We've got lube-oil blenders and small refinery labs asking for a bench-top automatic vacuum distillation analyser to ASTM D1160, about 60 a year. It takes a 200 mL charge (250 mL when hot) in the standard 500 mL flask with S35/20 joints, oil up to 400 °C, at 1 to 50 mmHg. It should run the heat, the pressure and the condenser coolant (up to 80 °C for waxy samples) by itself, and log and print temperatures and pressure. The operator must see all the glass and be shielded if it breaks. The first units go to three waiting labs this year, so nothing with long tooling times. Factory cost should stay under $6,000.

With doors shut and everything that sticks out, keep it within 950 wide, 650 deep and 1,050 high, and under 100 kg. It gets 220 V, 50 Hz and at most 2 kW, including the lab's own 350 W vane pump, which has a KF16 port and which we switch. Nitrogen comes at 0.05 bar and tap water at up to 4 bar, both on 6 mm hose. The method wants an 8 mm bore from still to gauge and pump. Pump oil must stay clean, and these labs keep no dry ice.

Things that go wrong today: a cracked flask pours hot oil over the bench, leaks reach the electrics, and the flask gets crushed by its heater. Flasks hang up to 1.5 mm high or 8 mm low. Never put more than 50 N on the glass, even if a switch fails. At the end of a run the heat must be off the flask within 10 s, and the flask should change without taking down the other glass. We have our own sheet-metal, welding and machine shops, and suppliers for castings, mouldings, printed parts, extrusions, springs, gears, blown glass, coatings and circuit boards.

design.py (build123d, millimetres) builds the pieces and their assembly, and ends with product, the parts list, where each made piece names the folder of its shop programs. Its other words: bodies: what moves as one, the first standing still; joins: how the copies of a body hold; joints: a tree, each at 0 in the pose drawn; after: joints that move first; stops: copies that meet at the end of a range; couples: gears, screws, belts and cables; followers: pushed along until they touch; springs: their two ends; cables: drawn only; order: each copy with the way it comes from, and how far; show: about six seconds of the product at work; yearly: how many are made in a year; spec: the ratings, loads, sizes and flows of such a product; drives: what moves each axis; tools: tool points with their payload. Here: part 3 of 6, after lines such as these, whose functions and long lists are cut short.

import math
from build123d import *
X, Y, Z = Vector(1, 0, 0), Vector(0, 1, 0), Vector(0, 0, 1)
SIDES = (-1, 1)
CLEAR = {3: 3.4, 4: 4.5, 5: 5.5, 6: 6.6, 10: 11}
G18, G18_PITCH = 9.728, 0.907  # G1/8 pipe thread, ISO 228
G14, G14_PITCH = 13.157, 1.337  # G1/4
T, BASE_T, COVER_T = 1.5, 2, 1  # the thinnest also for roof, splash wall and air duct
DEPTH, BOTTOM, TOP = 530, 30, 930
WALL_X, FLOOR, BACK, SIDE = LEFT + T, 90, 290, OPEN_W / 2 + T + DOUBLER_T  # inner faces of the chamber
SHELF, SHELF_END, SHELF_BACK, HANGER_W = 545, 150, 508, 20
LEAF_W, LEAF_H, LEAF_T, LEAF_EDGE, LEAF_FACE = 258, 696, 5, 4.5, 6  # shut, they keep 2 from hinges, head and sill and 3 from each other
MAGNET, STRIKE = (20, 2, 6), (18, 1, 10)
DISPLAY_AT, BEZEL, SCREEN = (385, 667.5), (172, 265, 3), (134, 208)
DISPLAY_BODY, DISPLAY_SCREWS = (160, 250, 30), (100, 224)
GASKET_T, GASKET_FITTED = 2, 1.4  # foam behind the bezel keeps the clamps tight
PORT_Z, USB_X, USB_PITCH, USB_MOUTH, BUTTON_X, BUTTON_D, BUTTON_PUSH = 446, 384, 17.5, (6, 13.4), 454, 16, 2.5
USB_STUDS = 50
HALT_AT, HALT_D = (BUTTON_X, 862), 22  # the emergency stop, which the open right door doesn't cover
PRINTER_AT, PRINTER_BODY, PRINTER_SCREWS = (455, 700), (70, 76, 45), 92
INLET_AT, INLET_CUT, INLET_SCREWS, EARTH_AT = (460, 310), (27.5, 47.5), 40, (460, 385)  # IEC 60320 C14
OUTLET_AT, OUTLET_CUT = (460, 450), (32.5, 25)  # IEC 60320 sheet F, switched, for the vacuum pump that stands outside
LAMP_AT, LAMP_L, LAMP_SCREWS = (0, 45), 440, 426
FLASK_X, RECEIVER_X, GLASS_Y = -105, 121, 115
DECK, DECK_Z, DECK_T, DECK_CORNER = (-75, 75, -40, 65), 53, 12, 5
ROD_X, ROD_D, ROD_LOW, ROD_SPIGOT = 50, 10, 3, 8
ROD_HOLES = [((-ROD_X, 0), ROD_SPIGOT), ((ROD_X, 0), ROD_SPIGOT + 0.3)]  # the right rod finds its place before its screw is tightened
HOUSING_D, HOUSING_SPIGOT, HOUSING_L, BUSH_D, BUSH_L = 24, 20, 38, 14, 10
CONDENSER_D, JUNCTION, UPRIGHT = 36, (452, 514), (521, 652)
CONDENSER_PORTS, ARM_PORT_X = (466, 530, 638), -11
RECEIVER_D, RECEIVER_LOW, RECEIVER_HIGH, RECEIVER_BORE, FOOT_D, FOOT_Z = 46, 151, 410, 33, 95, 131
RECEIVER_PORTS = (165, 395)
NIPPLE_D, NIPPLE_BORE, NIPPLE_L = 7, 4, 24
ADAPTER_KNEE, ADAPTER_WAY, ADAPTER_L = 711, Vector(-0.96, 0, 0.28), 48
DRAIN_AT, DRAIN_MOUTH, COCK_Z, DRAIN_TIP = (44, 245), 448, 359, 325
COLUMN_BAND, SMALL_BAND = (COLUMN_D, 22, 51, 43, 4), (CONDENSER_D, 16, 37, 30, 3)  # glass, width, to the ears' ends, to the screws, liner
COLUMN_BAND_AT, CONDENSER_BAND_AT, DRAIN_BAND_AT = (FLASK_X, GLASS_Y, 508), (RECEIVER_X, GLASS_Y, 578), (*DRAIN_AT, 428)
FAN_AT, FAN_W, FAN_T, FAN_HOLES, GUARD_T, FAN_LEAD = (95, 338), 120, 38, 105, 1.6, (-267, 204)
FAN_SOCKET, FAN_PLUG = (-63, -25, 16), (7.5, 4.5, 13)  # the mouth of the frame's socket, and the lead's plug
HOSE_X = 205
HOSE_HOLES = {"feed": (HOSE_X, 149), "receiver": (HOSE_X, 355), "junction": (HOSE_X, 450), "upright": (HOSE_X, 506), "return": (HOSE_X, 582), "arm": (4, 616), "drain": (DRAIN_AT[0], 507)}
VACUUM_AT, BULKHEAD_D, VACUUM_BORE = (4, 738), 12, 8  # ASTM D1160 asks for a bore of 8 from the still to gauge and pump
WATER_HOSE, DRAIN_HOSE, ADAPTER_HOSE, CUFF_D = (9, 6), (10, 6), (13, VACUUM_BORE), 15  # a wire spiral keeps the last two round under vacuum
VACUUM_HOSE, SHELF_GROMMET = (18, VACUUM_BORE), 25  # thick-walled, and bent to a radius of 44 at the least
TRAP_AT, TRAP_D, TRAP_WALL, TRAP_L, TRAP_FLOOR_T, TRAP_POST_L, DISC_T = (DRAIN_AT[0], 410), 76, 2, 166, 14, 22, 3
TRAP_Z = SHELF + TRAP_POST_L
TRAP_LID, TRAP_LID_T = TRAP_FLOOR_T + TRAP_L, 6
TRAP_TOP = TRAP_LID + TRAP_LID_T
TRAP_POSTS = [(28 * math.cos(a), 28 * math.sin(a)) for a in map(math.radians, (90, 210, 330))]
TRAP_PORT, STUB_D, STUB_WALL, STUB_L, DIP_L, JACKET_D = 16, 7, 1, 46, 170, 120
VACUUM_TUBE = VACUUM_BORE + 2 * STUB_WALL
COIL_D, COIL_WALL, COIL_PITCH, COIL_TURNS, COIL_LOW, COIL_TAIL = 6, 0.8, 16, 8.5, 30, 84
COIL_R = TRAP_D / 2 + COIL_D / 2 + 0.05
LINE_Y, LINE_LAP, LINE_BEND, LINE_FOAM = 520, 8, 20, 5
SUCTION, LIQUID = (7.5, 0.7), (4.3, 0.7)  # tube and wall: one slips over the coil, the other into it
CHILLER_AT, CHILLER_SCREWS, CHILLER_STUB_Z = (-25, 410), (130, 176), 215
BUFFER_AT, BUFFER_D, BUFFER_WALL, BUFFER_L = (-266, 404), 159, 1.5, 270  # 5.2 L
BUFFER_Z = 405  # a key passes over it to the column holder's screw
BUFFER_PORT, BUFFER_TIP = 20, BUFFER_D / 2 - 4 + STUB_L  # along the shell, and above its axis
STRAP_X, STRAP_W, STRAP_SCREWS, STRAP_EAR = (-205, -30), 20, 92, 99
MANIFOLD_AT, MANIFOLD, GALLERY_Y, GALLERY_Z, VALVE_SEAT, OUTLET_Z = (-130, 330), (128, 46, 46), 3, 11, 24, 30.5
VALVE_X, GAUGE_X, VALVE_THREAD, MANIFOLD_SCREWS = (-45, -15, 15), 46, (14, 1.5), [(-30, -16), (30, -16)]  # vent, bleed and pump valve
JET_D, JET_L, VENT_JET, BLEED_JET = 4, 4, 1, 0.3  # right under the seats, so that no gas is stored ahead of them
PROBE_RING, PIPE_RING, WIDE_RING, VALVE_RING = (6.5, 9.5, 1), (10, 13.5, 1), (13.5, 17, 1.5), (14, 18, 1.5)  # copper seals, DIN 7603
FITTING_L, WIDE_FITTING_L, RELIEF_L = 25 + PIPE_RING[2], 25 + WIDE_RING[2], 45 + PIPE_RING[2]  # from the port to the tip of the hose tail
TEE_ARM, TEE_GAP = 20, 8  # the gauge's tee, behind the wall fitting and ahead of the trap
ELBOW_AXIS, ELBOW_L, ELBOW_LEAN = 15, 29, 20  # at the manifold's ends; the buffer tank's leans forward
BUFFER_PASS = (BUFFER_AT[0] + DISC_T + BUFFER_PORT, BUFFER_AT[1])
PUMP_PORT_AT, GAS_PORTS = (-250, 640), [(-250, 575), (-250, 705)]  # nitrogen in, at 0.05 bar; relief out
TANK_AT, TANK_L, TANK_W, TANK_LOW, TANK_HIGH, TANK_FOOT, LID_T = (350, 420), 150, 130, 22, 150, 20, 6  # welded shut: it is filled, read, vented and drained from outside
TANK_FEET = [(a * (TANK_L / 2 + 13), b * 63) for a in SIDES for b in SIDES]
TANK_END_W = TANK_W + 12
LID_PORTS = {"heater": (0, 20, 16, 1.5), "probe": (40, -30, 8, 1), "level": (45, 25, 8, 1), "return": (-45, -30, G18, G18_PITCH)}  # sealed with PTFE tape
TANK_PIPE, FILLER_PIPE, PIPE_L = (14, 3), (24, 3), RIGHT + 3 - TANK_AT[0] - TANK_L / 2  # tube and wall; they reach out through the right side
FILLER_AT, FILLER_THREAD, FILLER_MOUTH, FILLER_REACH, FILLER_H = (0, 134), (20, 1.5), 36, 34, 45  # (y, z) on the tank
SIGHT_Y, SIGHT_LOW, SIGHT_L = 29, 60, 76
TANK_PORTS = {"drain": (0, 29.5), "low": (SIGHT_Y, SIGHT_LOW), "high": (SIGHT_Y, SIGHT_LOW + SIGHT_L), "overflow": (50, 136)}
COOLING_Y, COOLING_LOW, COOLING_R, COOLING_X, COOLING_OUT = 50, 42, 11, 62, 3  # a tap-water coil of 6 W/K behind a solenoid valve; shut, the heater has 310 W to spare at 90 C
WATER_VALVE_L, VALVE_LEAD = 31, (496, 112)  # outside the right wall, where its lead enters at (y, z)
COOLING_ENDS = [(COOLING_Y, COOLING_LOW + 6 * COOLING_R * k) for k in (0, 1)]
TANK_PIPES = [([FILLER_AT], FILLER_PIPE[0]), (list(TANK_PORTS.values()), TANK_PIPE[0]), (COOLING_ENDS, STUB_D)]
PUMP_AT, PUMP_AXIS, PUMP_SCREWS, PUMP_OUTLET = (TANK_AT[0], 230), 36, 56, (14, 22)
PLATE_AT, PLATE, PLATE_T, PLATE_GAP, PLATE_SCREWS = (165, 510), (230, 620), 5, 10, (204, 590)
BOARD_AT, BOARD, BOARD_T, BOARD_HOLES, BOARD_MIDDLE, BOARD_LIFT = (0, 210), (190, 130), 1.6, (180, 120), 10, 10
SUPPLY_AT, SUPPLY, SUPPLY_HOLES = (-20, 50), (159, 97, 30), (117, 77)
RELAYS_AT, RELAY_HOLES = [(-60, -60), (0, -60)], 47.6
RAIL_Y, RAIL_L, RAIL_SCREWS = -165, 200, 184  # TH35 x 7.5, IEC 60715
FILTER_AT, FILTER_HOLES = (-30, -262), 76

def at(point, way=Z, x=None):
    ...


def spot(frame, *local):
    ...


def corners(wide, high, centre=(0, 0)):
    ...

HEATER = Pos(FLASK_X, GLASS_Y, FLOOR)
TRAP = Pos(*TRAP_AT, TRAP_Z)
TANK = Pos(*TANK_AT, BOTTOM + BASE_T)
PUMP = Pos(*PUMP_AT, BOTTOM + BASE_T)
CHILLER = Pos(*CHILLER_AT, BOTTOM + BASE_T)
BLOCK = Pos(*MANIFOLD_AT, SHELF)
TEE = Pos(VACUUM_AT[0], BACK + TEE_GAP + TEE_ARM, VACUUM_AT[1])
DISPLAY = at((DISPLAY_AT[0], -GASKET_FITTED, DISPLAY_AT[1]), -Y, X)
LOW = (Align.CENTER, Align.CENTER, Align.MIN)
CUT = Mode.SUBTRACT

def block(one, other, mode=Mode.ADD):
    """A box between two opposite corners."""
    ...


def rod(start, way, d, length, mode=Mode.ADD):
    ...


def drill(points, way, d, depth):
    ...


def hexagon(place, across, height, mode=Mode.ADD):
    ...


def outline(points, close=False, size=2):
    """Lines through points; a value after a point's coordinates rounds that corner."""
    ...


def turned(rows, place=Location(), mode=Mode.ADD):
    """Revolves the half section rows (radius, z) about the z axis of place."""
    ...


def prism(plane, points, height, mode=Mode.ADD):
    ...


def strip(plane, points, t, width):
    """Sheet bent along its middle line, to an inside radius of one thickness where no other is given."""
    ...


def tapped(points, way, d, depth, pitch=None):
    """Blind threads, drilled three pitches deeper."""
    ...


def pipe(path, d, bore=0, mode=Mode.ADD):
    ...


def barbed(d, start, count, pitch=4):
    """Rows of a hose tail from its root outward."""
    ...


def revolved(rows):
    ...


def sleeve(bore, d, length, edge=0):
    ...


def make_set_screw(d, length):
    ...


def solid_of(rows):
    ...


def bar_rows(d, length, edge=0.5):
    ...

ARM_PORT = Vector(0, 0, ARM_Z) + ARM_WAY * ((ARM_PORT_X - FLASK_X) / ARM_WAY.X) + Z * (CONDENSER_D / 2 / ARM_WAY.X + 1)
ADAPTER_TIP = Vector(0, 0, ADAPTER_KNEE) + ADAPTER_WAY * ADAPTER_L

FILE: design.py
def make_fan_frame():
    """The outlet, with the struts, is z = 0."""
    with BuildPart() as frame:
        with BuildSketch(Plane.XY, Plane.XY.offset(FAN_T - 5)):
            RectangleRounded(FAN_W, FAN_W, 6)
        extrude(amount=5)
        rod((0, 0, 0), Z, FAN_W - 0.4, FAN_T)
        drill([(0, 0, 0)], Z, FAN_W - 4.4, FAN_T)
        rod((0, 0, 0), Z, 54, 4.5)
        rod((0, 0, 0), Z, 4, 25)
        with PolarLocations(42, 4):
            Box(33, 4.6, 4.5, align=LOW)
        drill([(*p, 0) for p in corners(FAN_HOLES, FAN_HOLES)], Z, 4.3, FAN_T)
        with Locations(at(FAN_SOCKET, X, Z)):
            Box(FAN_PLUG[0] + 2, FAN_PLUG[1] + 2, 8.5, align=LOW)
            Box(*FAN_PLUG[:2], FAN_PLUG[2] / 2, align=LOW, mode=CUT)
    return frame.part


def make_fan_plug():
    """Its socket's mouth is z = 0."""
    with BuildPart() as plug:
        Box(*FAN_PLUG)
        block((-FAN_PLUG[0] / 2 - 1, -FAN_PLUG[1] / 2 - 1, 4.5), (FAN_PLUG[0] / 2 + 1, FAN_PLUG[1] / 2 + 1, FAN_PLUG[2] / 2))
    return plug.part


def make_fan_rotor():
    low, high, tip = 4.9, FAN_T - 0.5, FAN_W / 2 - 3.8
    with BuildPart() as blade:
        for r, lean, chord in ((26, 48, 20), (tip + 2, 32, 27)):
            with BuildSketch(Plane((r, 0, (low + high) / 2), (0, math.cos(math.radians(lean)), math.sin(math.radians(lean))), X)):
                with BuildLine():
                    ThreePointArc((-chord, 0), (0, 0.14 * chord + 1.3), (chord, 0))
                    ThreePointArc((chord, 0), (0, 0.14 * chord), (-chord, 0))
                make_face()
        loft()
        rod((0, 0, low), Z, 2 * tip, high - low, Mode.INTERSECT)
    with BuildPart() as rotor:
        turned([(2.03, low), (27, low), (27, high, 2), (0, high), (0, 25.1), (2.03, 25.1)])
        add([Rot(0, 0, 72 * k) * blade.part for k in range(5)])
    return rotor.part


def make_fan_guard():
    """Wire rings on a cross with four eyes, whose underside is z = 0."""
    with BuildPart() as guard:
        with Locations(Rot(0, 0, 45), Rot(0, 0, -45)):
            Box(FAN_HOLES * math.sqrt(2), 2, GUARD_T, align=LOW)
        with Locations(*corners(FAN_HOLES, FAN_HOLES)):
            Cylinder(4.8, GUARD_T, align=LOW)
            Cylinder(2.9, GUARD_T, align=LOW, mode=CUT)
        with Locations((0, 0, 2)):
            for r in range(10, 59, 8):
                Torus(r, 0.8)
    return guard.part


# ---------------------------------------------------------------- vacuum and cooling

BULKHEAD_THREAD, WALL_THREAD, WALL_RELIEF = 11, TEE_GAP + 9, (11.2, 2)
TAIL = [(4.7, 0), (4.7, 12), (5.1, 12), (5.1, 13), (4.6, 19)]  # a hose tail with one bead, from its root
BULKHEAD_IN = [(r, -BULKHEAD_THREAD - z) for r, z in TAIL[::-1]] + [(BULKHEAD_D / 2 - 0.7, -BULKHEAD_THREAD), (BULKHEAD_D / 2, 0.7 - BULKHEAD_THREAD), (BULKHEAD_D / 2, 0)]
WALL_FITTING_ROWS = [(G14 / 2 - 0.9, -WALL_THREAD), (G14 / 2, 0.9 - WALL_THREAD), (G14 / 2, -WALL_RELIEF[1]), (WALL_RELIEF[0] / 2, -WALL_RELIEF[1]), (WALL_RELIEF[0] / 2, 0), (9, 0), (9, 2.5), (8.5, 3)] + [(r, 3 + z) for r, z in TAIL]
PUMP_PORT_ROWS = BULKHEAD_IN + [(10, 0), (10, 14), (15, 15.3), (15, 18.3)]  # flange KF16, ISO 2861
KF_RECESS = (17.2, 2.5)
GAS_TAIL = BULKHEAD_THREAD + 20


def make_wall_fitting():
    return revolved([(VACUUM_BORE / 2, WALL_FITTING_ROWS[0][1]), *WALL_FITTING_ROWS, (VACUUM_BORE / 2, WALL_FITTING_ROWS[-1][1])])


def make_pump_port():
    with BuildPart() as port:
        turned([(VACUUM_BORE / 2, PUMP_PORT_ROWS[0][1]), *PUMP_PORT_ROWS, (VACUUM_BORE / 2, PUMP_PORT_ROWS[-1][1])])
        drill([(0, 0, PUMP_PORT_ROWS[-1][1])], -Z, *KF_RECESS)
    return port.part


def make_gas_port():
    """A bulkhead with a hose tail on each side; the panel's face is z = 0."""
    with BuildPart() as port:
        hexagon(Location(), 17, 5)
        rod((0, 0, 0), -Z, BULKHEAD_D, BULKHEAD_THREAD)
        for place in (Pos(0, 0, 5), at((0, 0, -BULKHEAD_THREAD), -Z)):
            turned([(0, 0), (3, 0), *barbed(7, 4, 4), (0, 20)], place)
        drill([(0, 0, -GAS_TAIL)], Z, 4, GAS_TAIL + 25)
    return port.part


def make_gauge_tee():
    """Its run lies along x; its branch, along -y, goes on the wall fitting with thread sealant."""
    with BuildPart() as tee:
        Box(22, 22, 22)
        for way in (X, -X, -Y):
            rod((0, 0, 0), way, 19, TEE_ARM)
        for way in (X, -X, -Y):
            drill([way * TEE_ARM], -way, G14, 11)
            drill([way * TEE_ARM], -way, 10, TEE_ARM)
    return tee.part


def make_vacuum_elbow():
    """Screws in along -z, and swivels until its nut is locked; the tail points to +x."""
    with BuildPart() as elbow:
        turned(solid_of([(G14 / 2 - 0.5, -7), (G14 / 2, -6.5), (G14 / 2, ELBOW_AXIS)]))
        hexagon(Location(), 17, 5)
        with Locations((0, 0, ELBOW_AXIS)):
            Box(15, 15, 15)
        turned([(0, 0), (4.7, 0), *barbed(10.4, ELBOW_L - 16, 4), (0, ELBOW_L)], at((0, 0, ELBOW_AXIS), X))
        drill([(0, 0, -7)], Z, VACUUM_BORE + 0.5, ELBOW_AXIS + 12)
        drill([(0, 0, ELBOW_AXIS)], X, VACUUM_BORE, ELBOW_L)
    return elbow.part


def make_still_gauge():
    with BuildPart() as gauge:
        turned(solid_of([(G14 / 2, -7), (G14 / 2, 0), (6, 0), (6, 16), (19, 18), (19, 80), (7, 80), (7, 90)]))
        hexagon(Location(), 19, 8)
        drill([(0, 0, -7)], Z, VACUUM_BORE, 27)
    return gauge.part


def make_trap_can():
    return sleeve(TRAP_D - 2 * TRAP_WALL, TRAP_D, TRAP_L)


TRAP_FLOOR_ROWS = [(TRAP_D / 2 - 0.5, 0), (TRAP_D / 2, 0.5), (TRAP_D / 2, TRAP_FLOOR_T), (TRAP_D / 2 - TRAP_WALL - 0.15, TRAP_FLOOR_T), (TRAP_D / 2 - TRAP_WALL - 0.15, TRAP_FLOOR_T + 2)]
TRAP_THREAD = 8


def make_trap_floor():
    with BuildPart() as floor:
        turned([(G18 / 2, 0), *TRAP_FLOOR_ROWS, (G18 / 2, TRAP_FLOOR_ROWS[-1][1])])
        tapped([(*p, 0) for p in TRAP_POSTS], Z, 4, TRAP_THREAD)
    return floor.part


def disc(d, holes, t=DISC_T):
    with BuildPart() as plate:
        rod((0, 0, 0), Z, d, t)
        for spot, size in holes:
            drill([(*spot, 0)], Z, size, t)
    return plate.part


TRAP_PROBE = (0, 20)


def make_trap_lid():
    return disc(TRAP_D, [((-TRAP_PORT, 0), VACUUM_TUBE + 0.2), ((TRAP_PORT, 0), VACUUM_TUBE + 0.2), (TRAP_PROBE, 6)], TRAP_LID_T)


def make_buffer_end():
    return disc(BUFFER_D, [])


def make_buffer_shell():
    with BuildPart() as shell:
        add(sleeve(BUFFER_D - 2 * BUFFER_WALL, BUFFER_D, BUFFER_L))
        drill([(0, 0, BUFFER_PORT)], Y, VACUUM_TUBE + 0.2, BUFFER_D)
    return shell.part


def make_hose_stub():
    return sleeve(STUB_D - 2 * STUB_WALL, STUB_D, STUB_L)


def make_vacuum_stub():
    return sleeve(VACUUM_BORE, VACUUM_TUBE, STUB_L)


def make_dip_tube():
    return sleeve(VACUUM_BORE, VACUUM_TUBE, DIP_L)


TRAP_POST_ROWS = bar_rows(12, TRAP_POST_L)


def make_trap_post():
    return revolved([(CLEAR[4] / 2, 0), *TRAP_POST_ROWS, (CLEAR[4] / 2, TRAP_POST_L)])


# The coil starts at -x of the trap and ends at +x; both tails run on toward the rear
COIL_ENDS = [Vector(s * COIL_R, 0, COIL_LOW + k * COIL_PITCH * COIL_TURNS) for s, k in ((-1, 0), (1, 1))]


def make_trap_coil():
    helix = Rot(0, 0, 180) * Edge.make_helix(COIL_PITCH, COIL_PITCH * COIL_TURNS, COIL_R, center=(0, 0, COIL_LOW))
    with BuildPart() as coil:
        with BuildSketch(Plane(helix @ 0, z_dir=-Y)):
            Circle(COIL_D / 2)
            Circle(COIL_D / 2 - COIL_WALL, mode=CUT)
        sweep(path=helix, is_frenet=True)
        for end in COIL_ENDS:
            pipe(Edge.make_line(end, end + Y * COIL_TAIL), COIL_D, COIL_D - 2 * COIL_WALL)
    return coil.part


def line_points(k):
    """A refrigerant line from a tail of the coil down to the condensing unit; both ends plug on from the rear."""
    start = TRAP.position + COIL_ENDS[k] + Y * (COIL_TAIL - LINE_LAP)
    end = Vector(start.X, start.Y, CHILLER.position.Z + CHILLER_STUB_Z)
    out = Y * (LINE_Y - start.Y)
    return [start, start + out, end + out, end]


def refrigerant_line(k, size):
    a, b, c, d = line_points(k)
    with BuildPart() as line:
        pipe(outline([tuple(a), (*b, LINE_BEND), (*c, LINE_BEND), tuple(d)], size=3), size[0], size[0] - 2 * size[1])
    return line.part


def make_liquid_line():
    return refrigerant_line(0, LIQUID)


def make_suction_line():
    return refrigerant_line(1, SUCTION)


def line_lagging(k, size):
    """Foam tape over a cold line and both its joints."""
    a, b, c, d = line_points(k)
    past = Y * 3 * LINE_LAP
    with BuildPart() as foam:
        pipe(outline([tuple(a - past), (*b, LINE_BEND), (*c, LINE_BEND), tuple(d - past)], size=3), size[0] + 2 * LINE_FOAM, size[0])
    return foam.part


def make_trap_jacket():
    top = TRAP_TOP
    with BuildPart() as jacket:
        turned([(COIL_R + COIL_D / 2 + 0.2, -TRAP_POST_L), (JACKET_D / 2, -TRAP_POST_L), (JACKET_D / 2, top + 15, 6), (0, top + 15), (0, top), (COIL_R + COIL_D / 2 + 0.2, top)])
        drill([(s * TRAP_PORT, 0, top) for s in SIDES], Z, VACUUM_TUBE + 1, 15)
        drill([(*TRAP_PROBE, top)], Z, 14, 15)
        for end in COIL_ENDS:  # slit up to each tail of the coil
            block((end.X - COIL_D / 2 - 0.5, 0, -TRAP_POST_L), (end.X + COIL_D / 2 + 0.5, JACKET_D, end.Z + COIL_D + 2), CUT)
    return jacket.part


def make_strap():
    """Hangs the buffer tank under the shelf, which is z = 0."""
    r, h = BUFFER_D / 2 + T / 2, T / 2
    low = BUFFER_Z - SHELF + T
    with BuildPart() as strap:
        strip(Plane.YZ.offset(-STRAP_W / 2), [(-STRAP_EAR, -h), (-r, -h), (-r, low - r, r - 1.5), (r, low - r, r - 1.5), (r, -h), (STRAP_EAR, -h)], T, STRAP_W)
        drill([(0, s * STRAP_SCREWS, 0) for s in SIDES], -Z, CLEAR[5], T)
    return strap.part


PORT_DEPTH, VALVE_DEPTH = 9, 8
VENT_X, BLEED_X, SUCK_X = VALVE_X

SIDE_PORTS = {  # mouth, way in, thread, pitch and depth of the drilling; "link" joins the vent valve's room to the bleed valve's, and is plugged
    "buffer": ((-MANIFOLD[0] / 2, GALLERY_Y, GALLERY_Z), X, G14, G14_PITCH, MANIFOLD[0] / 2 + 4),
    "trap": ((MANIFOLD[0] / 2, GALLERY_Y, GALLERY_Z), -X, G14, G14_PITCH, MANIFOLD[0] / 2 + 4),
    "pump": ((SUCK_X, MANIFOLD[1] / 2, OUTLET_Z), -Y, G14, G14_PITCH, MANIFOLD[1] / 2 - GALLERY_Y),
    "gas": ((VENT_X, MANIFOLD[1] / 2, OUTLET_Z), -Y, G18, G18_PITCH, MANIFOLD[1] / 2 - GALLERY_Y),
    "relief": ((GAUGE_X, MANIFOLD[1] / 2, GALLERY_Z), -Y, G18, G18_PITCH, MANIFOLD[1] / 2 - GALLERY_Y),
    "link": ((-MANIFOLD[0] / 2, GALLERY_Y, OUTLET_Z), X, G18, G18_PITCH, MANIFOLD[0] / 2 + BLEED_X),
}


def make_manifold():
    """One gallery from trap to buffer tank, under the range sensor and the seats of the vent, bleed and pump valves."""
    height = MANIFOLD[2]
    with BuildPart() as manifold:
        Box(*MANIFOLD, align=LOW)
        drill([(x, GALLERY_Y, height) for x in VALVE_X], -Z, VALVE_THREAD[0], VALVE_DEPTH)
        drill([(x, GALLERY_Y, height) for x in VALVE_X], -Z, VALVE_THREAD[0] - VALVE_THREAD[1], height - VALVE_SEAT)
        for x, d in zip(VALVE_X, (JET_D, JET_D, VACUUM_BORE)):
            drill([(x, GALLERY_Y, height)], -Z, d, height - GALLERY_Z)
        for mouth, way, d, pitch, depth in [*SIDE_PORTS.values(), ((GAUGE_X, GALLERY_Y, height), -Z, G18, G18_PITCH, height - GALLERY_Z)]:
            drill([mouth], way, d, PORT_DEPTH)
            drill([mouth], way, round(d - pitch, 1), depth)
        drill([(*p, 0) for p in MANIFOLD_SCREWS], Z, CLEAR[5], height)
    return manifold.part


def make_jet(bore):
    with BuildPart() as jet:
        add(make_set_screw(JET_D, JET_L))
        drill([(0, 0, 0)], -Z, bore, JET_L)
    return jet.part


def make_valve():
    """Cartridge valve, shut at rest: its poppet lies on the manifold's seat."""
    reach = MANIFOLD[2] - VALVE_SEAT + VALVE_RING[2]
    with BuildPart() as valve:
        turned(solid_of([(4.7, -reach), (4.7, 2 - reach), (2, 3 - reach), (2, -8), (VALVE_THREAD[0] / 2, -8), (VALVE_THREAD[0] / 2, 0)]))
        hexagon(Location(), 19, 6)
        turned(solid_of([(11, 6), (11, 38), (5, 38), (5, 43)]))
        block((-6, -19, 16), (6, -9, 34))
    return valve.part


def make_gauge():
    with BuildPart() as gauge:
        turned([(1.5, -7), (G18 / 2, -7), (G18 / 2, 0), (5, 0), (5, 12), (14, 14), (14, 70, 2), (6, 70), (6, 82), (0, 82), (0, 10), (1.5, 10)])
        hexagon(Location(), 17, 8)
        drill([(0, 0, -7)], Z, 3, 17)
    return gauge.part


def make_relief_valve():
    """Shut until the still is 0.07 bar above the room."""
    with BuildPart() as relief:
        turned([(0, -7), (G18 / 2, -7), (G18 / 2, 0), (6.5, 0), (6.5, 25), (3, 25), *barbed(7, 29, 4), (0, 45)])
        hexagon(Location(), 14, 8)
        drill([(0, 0, -7)], Z, 5, 15)
        drill([(0, 0, 45)], -Z, 4, 30)
    return relief.part


def make_port_plug():
    with BuildPart() as plug:
        turned(solid_of([(G18 / 2, -7), (G18 / 2, 0), (7, 0), (7, 3)]))
        hexagon(Pos(0, 0, -2), 5, 5, CUT)
    return plug.part


POT_X = 90  # the compressor's place along the condensing unit


def make_chiller_frame():
    """Tray, finned condenser and fan; air enters at -x."""
    along, across = CHILLER_SCREWS
    with BuildPart() as frame:
        strip(Plane.YZ.offset(-178), [(-100, 1), (-76, 1), (-76, 17), (76, 17), (76, 1), (100, 1)], 2, 356)
        drill([(*p, 0) for p in corners(along, across)], Z, 7, 2)
        block((-172, -74, 18), (-100, 74, 200))
        with Locations((-172, 0, 109)):
            with GridLocations(1, 6, 1, 23):
                Box(10, 3, 170, mode=CUT)
        rod((-100, 0, 109), X, 146, 24)
        drill([(-99, 0, 109)], X, 142, 23)
        with Locations(Location((-76, 0, 109), (45, 0, 0)), Location((-76, 0, 109), (-45, 0, 0))):
            Box(3, 146, 12)
        rod((-97, 0, 109), X, 44, 22)
        rod((-76, 0, 109), X, 70, 42)
        with Locations(*[Location((-88, 0, 109), (72 * k, 0, 0)) * Location((0, 0, 43), (0, 0, 28)) for k in range(5)]):
            Box(1.5, 32, 46)
    return frame.part


def make_compressor():
    with BuildPart() as compressor:
        with BuildSketch(Plane((POT_X, 0, 34))):
            Ellipse(78, 66)
        extrude(amount=155)
        fillet(compressor.edges().filter_by(GeomType.ELLIPSE), 26)
        with BuildSketch(Plane((POT_X, 0, 100))):
            Ellipse(81, 69)
        extrude(amount=5)
        block((POT_X - 70, -56, 32), (POT_X + 70, 56, 35))
        for x, y in corners(116, 88, (POT_X, 0)):
            rod((x, y, 18), Z, 20, 15)
        block((POT_X + 66, -24, 114), (POT_X + 80, 24, 156))
    return compressor.part


def make_compressor_box():
    """The cover over the compressor's terminals, starting relay and overload cut-out."""
    with BuildPart() as box:
        block((POT_X + 80, -28, 110), (POT_X + 104, 28, 160))
        fillet(box.edges().filter_by(Axis.X), 5)
    return box.part


def make_chiller_pipes():
    """Hot gas to the condenser, liquid through drier and restrictor, and the two stubs that the lines are brazed to."""
    ends = [line_points(k)[-1] - CHILLER.position for k in (0, 1)]
    knees = [end - Y * 60 for end in ends]
    with BuildPart() as pipes:
        pipe(outline([(POT_X - 20, -20, 189), (POT_X - 20, -20, 212, 10), (-135, -20, 212, 10), (-135, -20, 200)], size=3), 6)
        pipe(outline([(-135, knees[0].Y, 200), (-135, knees[0].Y, knees[0].Z, 10), (*knees[0], 10), tuple(ends[0] + Y * LINE_LAP)], size=3), COIL_D, COIL_D - 2 * COIL_WALL)
        turned([(COIL_D / 2 - 0.4, 0), (9, 8), (9, 72), (COIL_D / 2 - 0.4, 80)], at((-90, knees[0].Y, knees[0].Z), X))
        pipe(outline([(knees[1].X, knees[1].Y, 189), (*knees[1], 10), tuple(ends[1] + Y * LINE_LAP)], size=3), COIL_D, COIL_D - 2 * COIL_WALL)
    return pipes.part


# ---------------------------------------------------------------- water bath

def make_tank_body():
    w, h = TANK_W / 2 + T / 2, T / 2
    with BuildPart() as body:
        strip(Plane.YZ.offset(-TANK_L / 2), [(-w, TANK_HIGH), (-w, TANK_LOW - h), (w, TANK_LOW - h), (w, TANK_HIGH)], T, TANK_L)
        drill([(0, -TANK_W / 2, PUMP_AXIS)], -Y, STUB_D + 0.2, T)
    return body.part


def make_tank_end(pipes=()):
    """Closes the tank at +x, and stands on its foot."""
    x = TANK_L / 2 + T / 2
    with BuildPart() as end:
        strip(Plane.XZ.offset(-TANK_END_W / 2), [(x, TANK_HIGH), (x, T / 2), (x + TANK_FOOT, T / 2)], T, TANK_END_W)
        drill([(*p, 0) for p in TANK_FEET[2:]], Z, CLEAR[4], T)
        for spots, d in pipes:
            drill([(TANK_L / 2, *p) for p in spots], X, d + 0.2, T)
    return end.part


def make_tank_port_end():
    return make_tank_end(TANK_PIPES)


PIPE_TAP = 12


def tapped_pipe(size, thread, pitch):
    d, wall = size
    with BuildPart() as tube:
        add(sleeve(d - 2 * wall, d, PIPE_L))
        tapped([(0, 0, PIPE_L)], -Z, thread, PIPE_TAP, pitch)
    return tube.part


def make_tank_pipe():
    return tapped_pipe(TANK_PIPE, G18, G18_PITCH)


def make_filler_pipe():
    return tapped_pipe(FILLER_PIPE, *FILLER_THREAD)


COOLING_TIP = TANK_L / 2 + T + COOLING_OUT


def make_cooling_coil():
    """Four passes along the tank's rear wall; a tapped pipe is welded over each end, and leads out of the cabinet."""
    turns = [(s * COOLING_X, COOLING_Y, COOLING_LOW + 2 * COOLING_R * (k + up), COOLING_R) for k, s in enumerate((-1, 1, -1)) for up in (0, 1)]
    with BuildPart() as coil:
        pipe(outline([(COOLING_TIP, *COOLING_ENDS[0]), *turns, (COOLING_TIP, *COOLING_ENDS[1])], size=3), STUB_D, STUB_D - 2 * STUB_WALL)
    return coil.part


def make_tank_lid():
    with BuildPart() as lid:
        with BuildSketch():
            Rectangle(TANK_L + 2 * T, TANK_END_W)
            for x, y, d, _ in LID_PORTS.values():
                with Locations((x, y)):
                    Circle(d / 2, mode=CUT)
        extrude(amount=LID_T)
    return lid.part


def make_tank_lagging():
    w = TANK_W / 2 + T
    with BuildPart() as foam:
        block((3 - TANK_L / 2, -w - 10, TANK_LOW - T - 10), (TANK_L / 2 - 3, w + 10, TANK_HIGH - 14))
        block((-TANK_L, -w, TANK_LOW - T), (TANK_L, w, TANK_HIGH), CUT)
        block((-STUB_D / 2 - 1, -w - 10, PUMP_AXIS - STUB_D), (STUB_D / 2 + 1, -w, TANK_HIGH), CUT)  # slit for the stub
    return foam.part


def make_screw_in(thread, across, stem, length, head=18, reach=6):
    """A heater, probe or plug that screws into a lid, whose face is z = 0."""
    with BuildPart() as unit:
        turned(solid_of([(stem / 2, -length), (stem / 2, -reach), (thread / 2, -reach), (thread / 2, 0), (across / 3, 0), (across / 3, head)]))
        hexagon(Location(), across, 7)
    return unit.part


def make_filler_neck():
    """An elbow that screws in along -z; its mouth opens toward +y."""
    mouth, r = at((0, FILLER_H, FILLER_REACH), -Y), FILLER_MOUTH / 2
    with BuildPart() as neck:
        turned(solid_of([(FILLER_THREAD[0] / 2, -9), (FILLER_THREAD[0] / 2, 0), (11, 0), (11, FILLER_REACH + 12)]))
        hexagon(Location(), 24, 6)
        turned(solid_of([(r + 3, 0), (r + 3, 20), (10, 30), (10, FILLER_H)]), mouth)
        turned(solid_of([(r, 0), (r, 18), (7, 28), (7, FILLER_H)]), mouth, CUT)
        drill([(0, 0, -9)], Z, 15, FILLER_REACH + 17)
    return neck.part


def make_filler_cap():
    with BuildPart() as cap:
        turned(solid_of([(FILLER_MOUTH / 2, -8), (FILLER_MOUTH / 2, 0), (21, 0), (21, 14)]))
        with PolarLocations(22, 16):
            Cylinder(2, 14, align=LOW, mode=CUT)
        drill([(0, 0, -8)], Z, 2, 22)  # vent
    return cap.part


def make_sight_glass():
    """Column level gauge along +y from its lower bolt, on z = 0."""
    with BuildPart() as column:
        with BuildSketch():
            with Locations((0, SIGHT_L / 2)):
                SlotCenterToCenter(SIGHT_L, 18, rotation=90)
        extrude(amount=16)
        drill([(0, 0, 8)], Y, 6, SIGHT_L)
        drill([(0, y, 0) for y in (0, SIGHT_L)], Z, G18, 16)
    return column.part


def make_banjo_bolt():
    """Its cross hole lies along y."""
    with BuildPart() as bolt:
        hexagon(Location(), 14, 5)
        rod((0, 0, 0), -Z, G18, 24)
        drill([(0, 0, -24)], Z, 5, 19)
        drill([(0, -G18, -8)], Y, 4, 2 * G18)
    return bolt.part


BATH_COCK_Z, BATH_PLUG = 14, 9


def make_bath_cock():
    with BuildPart() as body:
        turned([(0, -7), (G18 / 2, -7), (G18 / 2, 0), (3, 0), *barbed(7, 29, 4), (0, 45)])
        hexagon(Location(), 14, 25)
        rod((0, -9, BATH_COCK_Z), Y, BATH_PLUG + 4, 19)
        drill([(0, 0, -7)], Z, 4.5, 52)
        drill([(0, -7, BATH_COCK_Z)], Y, BATH_PLUG + 0.04, 17)
    return body.part


def make_bath_cock_plug():
    """Along z, with the handle at +z; its bore lies in line with the handle."""
    with BuildPart() as plug:
        rod((0, 0, -6.95), Z, BATH_PLUG, 19)
        block((-11, -2, 12), (11, 2, 20))
        drill([(-BATH_PLUG, 0, 0)], X, 4.5, 2 * BATH_PLUG)
    return plug.part


def make_water_valve():
    """Screws in along -z and is fed at +z, with the coil toward +x; shut at rest."""
    middle = WATER_VALVE_L / 2 + 2.5
    with BuildPart() as valve:
        turned(solid_of([(G18 / 2, -7), (G18 / 2, 0)]))
        hexagon(Location(), 14, 5)
        block((-10, -10, 5), (10, 10, WATER_VALVE_L))
        turned(solid_of([(7, 10), (7, 13), (11, 13), (11, 43), (5, 43), (5, 48)]), at((0, 0, middle), X))
        block((20, 9, middle - 6), (36, 19, middle + 6))  # keyed socket
        drill([(0, 0, -7)], Z, 5, middle + 5)
        drill([(0, 0, WATER_VALVE_L)], -Z, G18, PORT_DEPTH)
    return valve.part


def make_water_pump():
    """Magnetically coupled; the inlet points to +y and the outlet up."""
    out_x, out_y = PUMP_OUTLET
    with BuildPart() as pump:
        block((-PUMP_SCREWS / 2 - 7, -32, 0), (PUMP_SCREWS / 2 + 7, -8, 3))
        block((-12, -32, 0), (12, -8, PUMP_AXIS - 10))
        turned([(0, -45), (20, -45, 3), (20, 10), (25, 10), (25, 34, 3), (3, 34), *barbed(NIPPLE_D, 38, 4), (0, 54)], at((0, 0, PUMP_AXIS), Y))
        turned([(0, 0), (5, 0), (5, 26), (3, 26), *barbed(NIPPLE_D, 30, 4), (0, 46)], Pos(out_x, out_y, PUMP_AXIS))
        drill([(0, 15, PUMP_AXIS)], Y, 40, 14)
        drill([(0, 20, PUMP_AXIS)], Y, NIPPLE_BORE, 34)
        drill([(out_x, out_y, PUMP_AXIS)], Z, NIPPLE_BORE, 46)
        drill([(s * PUMP_SCREWS / 2, -20, 0) for s in SIDES], Z, CLEAR[4], 3)
    return pump.part


# ---------------------------------------------------------------- hoses

def heading(before, here, after):
    """The way in which a smooth line through three points passes the middle one."""
    come, go = here - before, after - here
    return (come * (go.length / come.length) + go * (come.length / go.length)).normalized()


def two_arcs(start, come, end, go):
    chord, bent = end - start, 2 * (1 - come.dot(go))
    along = chord.dot(come + go)
    reach = chord.dot(chord) / (math.sqrt(along**2 + bent * chord.dot(chord)) + along)
    middle = (start + end + (come - go) * reach) / 2
    first = Edge.make_tangent_arc(start, come, middle)
    return [first, Edge.make_tangent_arc(middle, first % 1, end)]


def hose_path(*way):
    """way: pairs of points for straight runs, and single points that the curves between them pass."""
    edges, passed = [], []
    for step in way:
        if len(step) == 3:
            passed.append(Vector(step))
            continue
        run = Edge.make_line(*step)
        if edges:
            points = [edges[-1] @ 1, *passed, run @ 0]
            ways = [edges[-1] % 1, *map(heading, points, points[1:], points[2:]), run % 0]
            for k in range(len(points) - 1):
                edges += two_arcs(points[k], ways[k], points[k + 1], ways[k + 1])
        edges.append(run)
        passed = []
    return Wire(edges)


def hose(size, *way):
    with BuildPart() as tube:
        pipe(hose_path(*way), *size)
    return tube.part


def through_wall(name, inward):
    x, z = HOSE_HOLES[name]
    return [(x, BACK + 8, z), (x, BACK - 8, z)][:: 1 if inward else -1]


def on_tail(tip, way, leaving):
    """The straight run over a tail whose tip points along way."""
    return [Vector(tip) - way * 17, Vector(tip) + way * 4][:: 1 if leaving else -1]


def on_glass(d, z, leaving):
    return on_tail((RECEIVER_X + d / 2 + NIPPLE_L, GLASS_Y, z), X, leaving)


def bow(z, name):
    """Where a jacket hose swings out on its way to the back wall."""
    return (HOSE_X + 9, GLASS_Y + 52, z + 0.3 * (HOSE_HOLES[name][1] - z))


def make_feed_hose():
    z = HOSE_HOLES["feed"][1]
    return hose(WATER_HOSE, on_tail(spot(PUMP, *PUMP_OUTLET, PUMP_AXIS + 46), Z, True), (352, 290, z + 8), (300, 328, z + 4), (235, 330, z), through_wall("feed", True), bow(RECEIVER_PORTS[0], "feed"), on_glass(RECEIVER_D, RECEIVER_PORTS[0], False))


def make_receiver_hose():
    turn = (HOSE_X, BACK + 52, (HOSE_HOLES["receiver"][1] + HOSE_HOLES["junction"][1]) / 2)
    return hose(WATER_HOSE, on_glass(RECEIVER_D, RECEIVER_PORTS[1], True), bow(RECEIVER_PORTS[1], "receiver"), through_wall("receiver", False), turn, through_wall("junction", True), bow(CONDENSER_PORTS[0], "junction"), on_glass(CONDENSER_D, CONDENSER_PORTS[0], False))


def make_arm_hose():
    tip = Vector(FLASK_X, GLASS_Y, 0) + ARM_PORT + Z * NIPPLE_L
    return hose(WATER_HOSE, on_tail(tip, Z, True), (-7, GLASS_Y + 42, 622), through_wall("arm", False), (38, 329, 613), (130, 329, 592), (190, 332, 535), through_wall("upright", True), bow(CONDENSER_PORTS[1], "upright"), on_glass(CONDENSER_D, CONDENSER_PORTS[1], False))


def make_return_hose():
    tip = spot(TANK, *LID_PORTS["return"][:2], TANK_HIGH + LID_T + FITTING_L)
    return hose(WATER_HOSE, on_glass(CONDENSER_D, CONDENSER_PORTS[2], True), bow(CONDENSER_PORTS[2], "return"), through_wall("return", False), (228, 362, 545), (280, 388, 380), on_tail(tip, Z, False))


TANK_STUB_TIP = -TANK_W / 2 - STUB_L + 1


def make_suction_hose():
    with BuildPart() as tube:
        pipe(Edge.make_line(spot(TANK, 0, TANK_STUB_TIP + 17, PUMP_AXIS), spot(PUMP, 0, 54 - 17, PUMP_AXIS)), *WATER_HOSE)
    return tube.part


def make_drain_hose():
    x, z = HOSE_HOLES["drain"]
    return hose(DRAIN_HOSE, on_tail(spot(TRAP, 0, 0, -FITTING_L), -Z, True), (x, 378, z), through_wall("drain", True), [(*DRAIN_AT, DRAIN_MOUTH + 29), (*DRAIN_AT, DRAIN_MOUTH + 12)])


def make_adapter_hose():
    """With a plain cuff on the glass."""
    x, z = VACUUM_AT
    cuff = on_tail(Vector(RECEIVER_X, GLASS_Y, 0) + ADAPTER_TIP, ADAPTER_WAY, True)
    with BuildPart() as tube:
        add(hose(ADAPTER_HOSE, cuff, (18, 150, z - 4), on_tail((x, BACK - WALL_FITTING_ROWS[-1][1], z), -Y, False)))
        pipe(Edge.make_line(cuff[0], cuff[1] - ADAPTER_WAY), CUFF_D, ADAPTER_HOSE[0] - 1)
    return tube.part


TRAP_TIP = TRAP_LID + STUB_L - 1


def make_trap_hose():
    rise = [(105, TEE.position.Y, z) for z in (VACUUM_AT[1] + 51, TRAP_Z + TRAP_TIP + 4)]
    return hose(VACUUM_HOSE, on_tail(spot(TEE, TEE_ARM + WIDE_FITTING_L, 0, 0), X, True), rise, on_tail(spot(TRAP, TRAP_PORT, 0, TRAP_TIP), Z, False))


def side_port(name):
    mouth, way = SIDE_PORTS[name][:2]
    return BLOCK * at(mouth, -way, Z)


def on_port(name, length, leaving):
    return on_tail(spot(side_port(name), 0, 0, length), -SIDE_PORTS[name][1], leaving)


ELBOWS = {name: side_port(name) * Location((0, 0, WIDE_RING[2]), (0, 0, lean)) for name, lean in (("buffer", -ELBOW_LEAN), ("trap", 0))}


def on_elbow(name, leaving):
    return on_tail(spot(ELBOWS[name], ELBOW_L, 0, ELBOW_AXIS), Plane(ELBOWS[name]).x_dir, leaving)


def on_rear(port, length):
    return on_tail((port[0], DEPTH - length, port[1]), -Y, False)


def make_manifold_hose():
    fall = [(-72, TRAP_AT[1], TRAP_Z + TRAP_TIP + z) for z in (4, -16)]
    return hose(VACUUM_HOSE, on_tail(spot(TRAP, -TRAP_PORT, 0, TRAP_TIP), Z, True), fall, on_elbow("trap", False))


def make_buffer_hose():
    return hose(VACUUM_HOSE, on_elbow("buffer", True), (-230, 362, 646), [(*BUFFER_PASS, SHELF + 56), (*BUFFER_PASS, BUFFER_Z + BUFFER_TIP - 17)])


def make_pump_hose():
    return hose(VACUUM_HOSE, on_port("pump", WIDE_FITTING_L, True), on_rear(PUMP_PORT_AT, -PUMP_PORT_ROWS[0][1]))


def make_gas_hose():
    return hose(WATER_HOSE, on_port("gas", FITTING_L, True), on_rear(GAS_PORTS[0], GAS_TAIL))


def make_relief_hose():
    return hose(WATER_HOSE, on_port("relief", RELIEF_L, True), on_rear(GAS_PORTS[1], GAS_TAIL))


def make_hose_clip():
    """A turn of spring wire with two ears, drawn a little into the hose."""
    r = WATER_HOSE[0] / 2 + 0.5
    with BuildPart() as clip:
        Torus(r, 0.75)
        for s in SIDES:
            rod((r, s * 1.5, 0), (1, 0.5 * s, 0), 1.2, 6)
    return clip.part


# ---------------------------------------------------------------- electrics

def make_display():
    """About its middle on the panel's face, which looks toward +z."""
    wide, high, deep = DISPLAY_BODY
    with BuildPart() as display:
        with BuildSketch():
            RectangleRounded(*BEZEL[:2], 4)
        extrude(amount=BEZEL[2])
        chamfer(display.edges().group_by(Axis.Z)[-1], 0.8)
        block((-wide / 2, -high / 2, -deep), (wide / 2, high / 2, 0))
        block((-SCREEN[0] / 2, -SCREEN[1] / 2, BEZEL[2] - 1.5), (SCREEN[0] / 2, SCREEN[1] / 2, BEZEL[2]), CUT)
        block((-12, 60, -deep - 6), (12, 68, -deep))  # keyed socket
        drill([(*p, -deep) for p in corners(*DISPLAY_SCREWS)], Z, 4, 8)
    return display.part


def make_screen():
    with BuildPart() as screen:
        block((-SCREEN[0] / 2, -SCREEN[1] / 2, BEZEL[2] - 1.5), (SCREEN[0] / 2, SCREEN[1] / 2, BEZEL[2]))
    return screen.part


def make_display_gasket():
    """At its free thickness, on the bezel's back."""
    with BuildPart() as gasket:
        with BuildSketch():
            RectangleRounded(BEZEL[0] - 1, BEZEL[1] - 1, 4)
            Rectangle(DISPLAY_BODY[0] + 1, DISPLAY_BODY[1] + 1, mode=CUT)
        extrude(amount=-GASKET_T)
    return gasket.part


def make_display_clamp():
    """Lies on the display's back, z = 0, about its screw; its leg presses on the front panel."""
    with BuildPart() as clamp:
        strip(Plane.YZ.offset(-10), [(-8, -T / 2), (20, -T / 2), (20, DISPLAY_BODY[2] - T - GASKET_FITTED)], T, 20)
        drill([(0, 0, 0)], -Z, CLEAR[4], T)
    return clamp.part


def make_usb_module():
    """Two type A sockets and their host chip in one case, behind the panel whose face is z = 0."""
    w, h = USB_MOUTH
    with BuildPart() as module:
        block((-USB_STUDS / 2 - 6, -11, -T - 4), (USB_STUDS / 2 + 6, 11, -T))
        block((-18, -11, -26), (18, 11, -T))
        for s in SIDES:
            x = s * USB_PITCH / 2
            block((x - w / 2 - 0.3, -h / 2 - 0.3, -T), (x + w / 2 + 0.3, h / 2 + 0.3, 0.3))
            block((x - 2.56, -6.25, -9), (x + 2.56, 6.25, 0.3), CUT)
            block((x - 2, -5.5, -9), (x - 0.2, 5.5, -0.5))
        drill([(s * USB_STUDS / 2, 0, -T) for s in SIDES], -Z, CLEAR[3], 4)
        drill([(s * USB_STUDS / 2, 0, -T) for s in SIDES], -Z, 5.5, 1.5)
    return module.part


def make_button_body():
    with BuildPart() as body:
        turned([(0, -26), (7, -26), (7, -15), (BUTTON_D / 2, -15), (BUTTON_D / 2, 0), (9, 0), (9, 1.2), (8.2, 2), (6.1, 2), (6.1, -3.1), (0, -3.1)])
        with Locations(*[(x, y, -29.5) for x, y in ((-4, 0), (4, 0), (0, -4), (0, 4))]):
            Box(0.5, 2.8, 7)
    return body.part


def make_button():
    return revolved([(0, -0.5), (6, -0.5), (6, 2.3, 0.3), (0, 2.3)])


def make_emergency_stop():
    """Body, collar and stem; the panel's face is z = 0."""
    return revolved(solid_of([(10, -30), (10, -15), (HALT_D / 2, -15), (HALT_D / 2, 0), (20, 0), (20, 3), (8, 3), (8, 12)]))


def make_emergency_stop_head():
    return revolved(solid_of([(12, 12), (16, 16), (16, 23), (13, 26)]))


def make_printer():
    wide, high, deep = PRINTER_BODY
    with BuildPart() as printer:
        with BuildSketch():
            RectangleRounded(wide + 10, PRINTER_SCREWS + 12, 4)
        extrude(amount=3)
        block((-wide / 2, -high / 2, -deep), (wide / 2, high / 2, 0))
        block((-33, -36, 3), (33, 22, 5))  # paper door and slot
        block((-30, 25, -4), (30, 27, 3), CUT)
        drill([(0, s * PRINTER_SCREWS / 2, 0) for s in SIDES], Z, CLEAR[3], 3)
    return printer.part


def make_inlet():
    """C14 inlet, fuse drawer and two-pole switch."""
    with BuildPart() as inlet:
        prism(Plane.XY, [(-15.5, -26, 2), (15.5, -26, 2), (27, 0, 8), (15.5, 26, 2), (-15.5, 26, 2), (-27, 0, 8)], 3)
        with BuildSketch():
            RectangleRounded(INLET_CUT[0] - 0.4, INLET_CUT[1] - 0.4, 2.3)
        extrude(amount=-24)
        prism(Plane.XY.offset(-13.5), [(-12.3, -21.8), (12.3, -21.8), (12.3, -10.2), (7.3, -5.2), (-7.3, -5.2), (-12.3, -10.2)], 16.5, CUT)
        with Locations((-7, -15.5, -14), (7, -15.5, -14), (0, -11.5, -14)):
            Box(2, 4, 15, align=LOW)
        with Locations((0, -11.5, -28), (-4, 17, -28), (4, 17, -28)):
            Box(0.8, 4.8, 8)
        prism(Plane.XZ.offset(-20), [(-9, 3), (9, 3), (9, 7), (0, 4.2), (-9, 4)], 12)
        block((-12, -3.5, 3), (12, 4, 4))
        drill([(s * INLET_SCREWS / 2, 0, 0) for s in SIDES], Z, CLEAR[3], 3)
    return inlet.part


def make_pump_socket():
    """Outlet F, for a plug E."""
    with BuildPart() as outlet:
        prism(Plane.XY, [(-17, -14.5, 2), (17, -14.5, 2), (28, 0, 7), (17, 14.5, 2), (-17, 14.5, 2), (-28, 0, 7)], 3)
        with BuildSketch():
            RectangleRounded(OUTLET_CUT[0] - 0.4, OUTLET_CUT[1] - 0.4, 2.3)
        extrude(amount=-22)
        for grow, mode in ((2.5, CUT), (0, Mode.ADD)):
            w, h = 11.5 + grow, 7.8 + grow
            prism(Plane.XY.offset(-14), [(-w, -h), (w, -h), (w, h - 5), (w - 5, h), (5 - w, h), (-w, h - 5)], 17, mode)
        with Locations((-7, -2, -12), (7, -2, -12), (0, 2, -12)):
            Box(2.4, 4.6, 15, align=LOW, mode=CUT)
        with Locations(*[(7 * k, 0, -26) for k in (-1, 0, 1)]):
            Box(0.8, 4.8, 8)
        drill([(s * INLET_SCREWS / 2, 0, 0) for s in SIDES], Z, CLEAR[3], 3)
    return outlet.part


BOOT_TIP, BOOT_STRETCH = -62, 0.3


def make_boot(cut):
    """Pushed over the body of the inlet or the socket from behind; the leads leave by its nozzle."""
    wide, high = (size - 0.4 - BOOT_STRETCH for size in cut)
    with BuildPart() as boot:
        for wall, mode in ((1.2, Mode.ADD), (0, CUT)):
            with BuildSketch(Plane.XY.offset(-5)):
                RectangleRounded(wide + 2 * wall, high + 2 * wall, 2.3 + wall)
            extrude(amount=-45 - wall, mode=mode)
            rod((0, 0, BOOT_TIP), Z, 7 + 2 * wall, 13, mode)
    return boot.part


def make_cable_clamp():
    """A self-adhesive foot, z = 0, with a bow over the leads."""
    with BuildPart() as clamp:
        block((-10, -24, 0), (10, 24, 1.5))
        strip(Plane.YZ.offset(-4), [(-20, 1), (-20, 18, 4), (20, 18, 4), (20, 1)], 1.5, 8)
    return clamp.part


def make_lamp():
    with BuildPart() as lamp:
        block((-LAMP_L / 2, -9, 0), (LAMP_L / 2, 9, 2))
        prism(Plane.YZ.offset(15 - LAMP_L / 2), [(-9, 2), (9, 2), (9, 11, 6), (-9, 11, 6)], LAMP_L - 30)
        drill([(s * LAMP_SCREWS / 2, 0, 0) for s in SIDES], Z, CLEAR[3], 2)
    return lamp.part


BOARD_POSTS = corners(*BOARD_HOLES) + [(BOARD_MIDDLE, s * (BOARD_HOLES[1] / 2 - 12)) for s in SIDES]
BOARD_BOLTS, SUPPLY_BOLTS = [(BOARD_AT[0] + x, BOARD_AT[1] + y) for x, y in BOARD_POSTS], corners(*SUPPLY_HOLES, SUPPLY_AT)
GEAR_BOLTS = (
    [(x, y + s * RELAY_HOLES / 2) for x, y in RELAYS_AT for s in SIDES]
    + [(FILTER_AT[0] + s * FILTER_HOLES / 2, FILTER_AT[1]) for s in SIDES]
    + [(s * RAIL_SCREWS / 2, RAIL_Y) for s in SIDES]
)


def make_mounting_plate():
    """Its face is z = 0; it is also the solid-state relays' heat sink."""
    with BuildPart() as plate:
        with BuildSketch():
            RectangleRounded(*PLATE, 5)
            for spots, d in ((corners(*PLATE_SCREWS), CLEAR[5] + 0.5), (BOARD_BOLTS, 3), (SUPPLY_BOLTS, CLEAR[3]), (GEAR_BOLTS, 4)):
                with Locations(*spots):
                    Circle(d / 2, mode=CUT)
        extrude(amount=-PLATE_T)
    return plate.part


def make_main_board():
    with BuildPart() as board:
        with BuildSketch():
            Rectangle(*BOARD)
            with Locations(*BOARD_POSTS):
                Circle(1.6, mode=CUT)
        extrude(amount=BOARD_T)
    return board.part


def make_board_standoff():
    with BuildPart() as post:
        hexagon(Location(), 5.5, BOARD_LIFT)
        rod((0, 0, 0), -Z, 3, 6)
        drill([(0, 0, BOARD_LIFT)], -Z, 3, 7)
    return post.part


def supply_terminal(k):
    """L, N, earth, minus twice, plus twice."""
    return (SUPPLY[0] / 2 - 8.5, -SUPPLY[1] / 2 + 7.75 + 9.5 * k, 19.5)


def make_supply():
    length, width, height = SUPPLY
    edge = length / 2 - 17
    with BuildPart() as supply:
        block((-length / 2, -width / 2, 0), (edge, width / 2, height))
        block((edge, -width / 2, 0), (length / 2, width / 2, 5))
        with Locations((-8.5, 0, height)):
            with GridLocations(12, 30, 11, 3):
                Box(4, 24, 2, mode=CUT)
        drill([(*p, 0) for p in corners(*SUPPLY_HOLES)], Z, 3, 3.5)
    return supply.part


def make_supply_terminals():
    with BuildPart() as strip_block:
        block((SUPPLY[0] / 2 - 15, 2 - SUPPLY[1] / 2, 5), (SUPPLY[0] / 2 - 2, 23, 17))
        for k in range(7):
            rod(supply_terminal(k), -Z, 6.6, 2.5)
    return strip_block.part


def make_solid_relay():
    """Mains terminals at -y, control terminals at +y."""
    with BuildPart() as relay:
        block((-22.5, -30, 0), (22.5, 30, 23))
        fillet(relay.edges().filter_by(Axis.Z), 2)
        for s in SIDES:
            block((-5, s * 18.5, 3), (5, s * 30, 23), CUT)
        for x, y in corners(25.4, 48):
            block((x - 5.5, y - 6, 14), (x + 5.5, y + 6, 23), CUT)
            rod((x, y, 14), Z, 7.5, 4)
        drill([(0, s * RELAY_HOLES / 2, 0) for s in SIDES], Z, CLEAR[4], 3)
    return relay.part


def make_filter():
    with BuildPart() as unit:
        with BuildSketch():
            SlotOverall(FILTER_HOLES + 12, 12)
        extrude(amount=1)
        block((-30, -25, 0), (30, 25, 30))
        fillet(unit.edges().group_by(Axis.Z)[-1], 2)
        drill([(s * FILTER_HOLES / 2, 0, 0) for s in SIDES], Z, CLEAR[4], 1)
    return unit.part


def make_filter_terminals():
    """The shrouded tabs on the filter's +y side."""
    with BuildPart() as shroud:
        block((-22, 25, 14), (22, 28, 26))
        for s in SIDES:
            block((s * 10, 28, 17), (s * 20, 34, 23))
    return shroud.part


def make_rail():
    with BuildPart() as rail:
        strip(Plane.YZ.offset(-RAIL_L / 2), [(-17.5, 7), (-13, 7, 1.3), (-13, 0.5, 1.3), (13, 0.5, 1.3), (13, 7, 1.3), (17.5, 7)], 1, RAIL_L)
        drill([(s * RAIL_SCREWS / 2, 0, 0) for s in SIDES], Z, CLEAR[4], 1)
    return rail.part


def make_rail_unit(poles, pitch=18, half=42, height=50, nose=70):
    """A modular device that snaps on the rail; each pole has a wire entry at both ends."""
    width = poles * pitch
    with BuildPart() as unit:
        foot = [(17.55, 7.5), (17.55, 6.45), (16.9, 6.45), (17.9, 3), (half, 3), (half, height), (half / 2, height), (half / 2, nose)]
        prism(Plane.YZ.offset(-width / 2), foot + [(-y, z) for y, z in foot[::-1]], width)
        across = [(k - (poles - 1) / 2) * pitch for k in range(poles)]
        drill([(x, s * 0.75 * half, height) for x in across for s in SIDES], -Z, pitch * 0.45, 5)
        for x in across:
            block((x - pitch / 3, -5, nose), (x + pitch / 3, 1, nose + pitch / 4))
    return unit.part


# ---------------------------------------------------------------- assembly

def level(points, z, way=Z, frame=Location()):
    return [frame * at((x, y, z), way) for x, y in points]


def upright(points, y, way):
    return [at((x, y, z), way) for x, z in points]


def sideways(points, x, way):
    return [at((x, y, z), way) for y, z in points]


def tank_port(y, z, out=0):
    """The outer end of one of the tank's pipes, with y up."""
    return TANK * at((TANK_L / 2 + PIPE_L + out, y, z), X, Y)


def lid_port(name):
    return TANK * Pos(*LID_PORTS[name][:2], TANK_HIGH + LID_T)


NYLON_T, LOCK_T, WASHER_T, ROD_WASHER_T = 1.6, 0.5, {5: 1, 6: 3}, 2
LEAF_BACK, STRIKE_X, STRIKE_Z = LEAF_FACE + LEAF_T, 14 - LEAF_EDGE - LEAF_W, LEAF_H / 2 - STRIKE[2] / 2
ROD_PLACES = [place for place, _ in ROD_HOLES]

COLLARS = [place for z in (ROD_LOW, DECK_Z + HOUSING_L) for place in level(ROD_PLACES, z, Z, HEATER)]
BANDS = [(Pos(COLUMN_BAND_AT), COLUMN_BAND), (Pos(CONDENSER_BAND_AT), SMALL_BAND), (Pos(DRAIN_BAND_AT), SMALL_BAND)]
HALVES = (Location(), Rot(0, 0, 180))
DISPLAY_CLAMPS = [DISPLAY * Location((x, y, -DISPLAY_BODY[2]), (0, 0, 180 * (y < 0))) for x, y in corners(*DISPLAY_SCREWS)]
USB_BOLTS = [(s * USB_STUDS / 2, 0) for s in SIDES]
FAN_BOLTS, TRAP_BOLTS = corners(FAN_HOLES, FAN_HOLES), [(TRAP_AT[0] + x, TRAP_AT[1] + y) for x, y in TRAP_POSTS]
HOSE_PORTS = [side_port("gas"), TRAP * at((0, 0, 0), -Z), lid_port("return"), tank_port(*TANK_PORTS["overflow"])]
TEE_ENDS = [TEE * at((s * TEE_ARM, 0, 0), X * s, Y) for s in SIDES]
WIDE_PORTS = [side_port(name) for name in ("buffer", "trap", "pump")] + TEE_ENDS[1:]
WATER_VALVE = tank_port(*COOLING_ENDS[0], T + PIPE_RING[2])
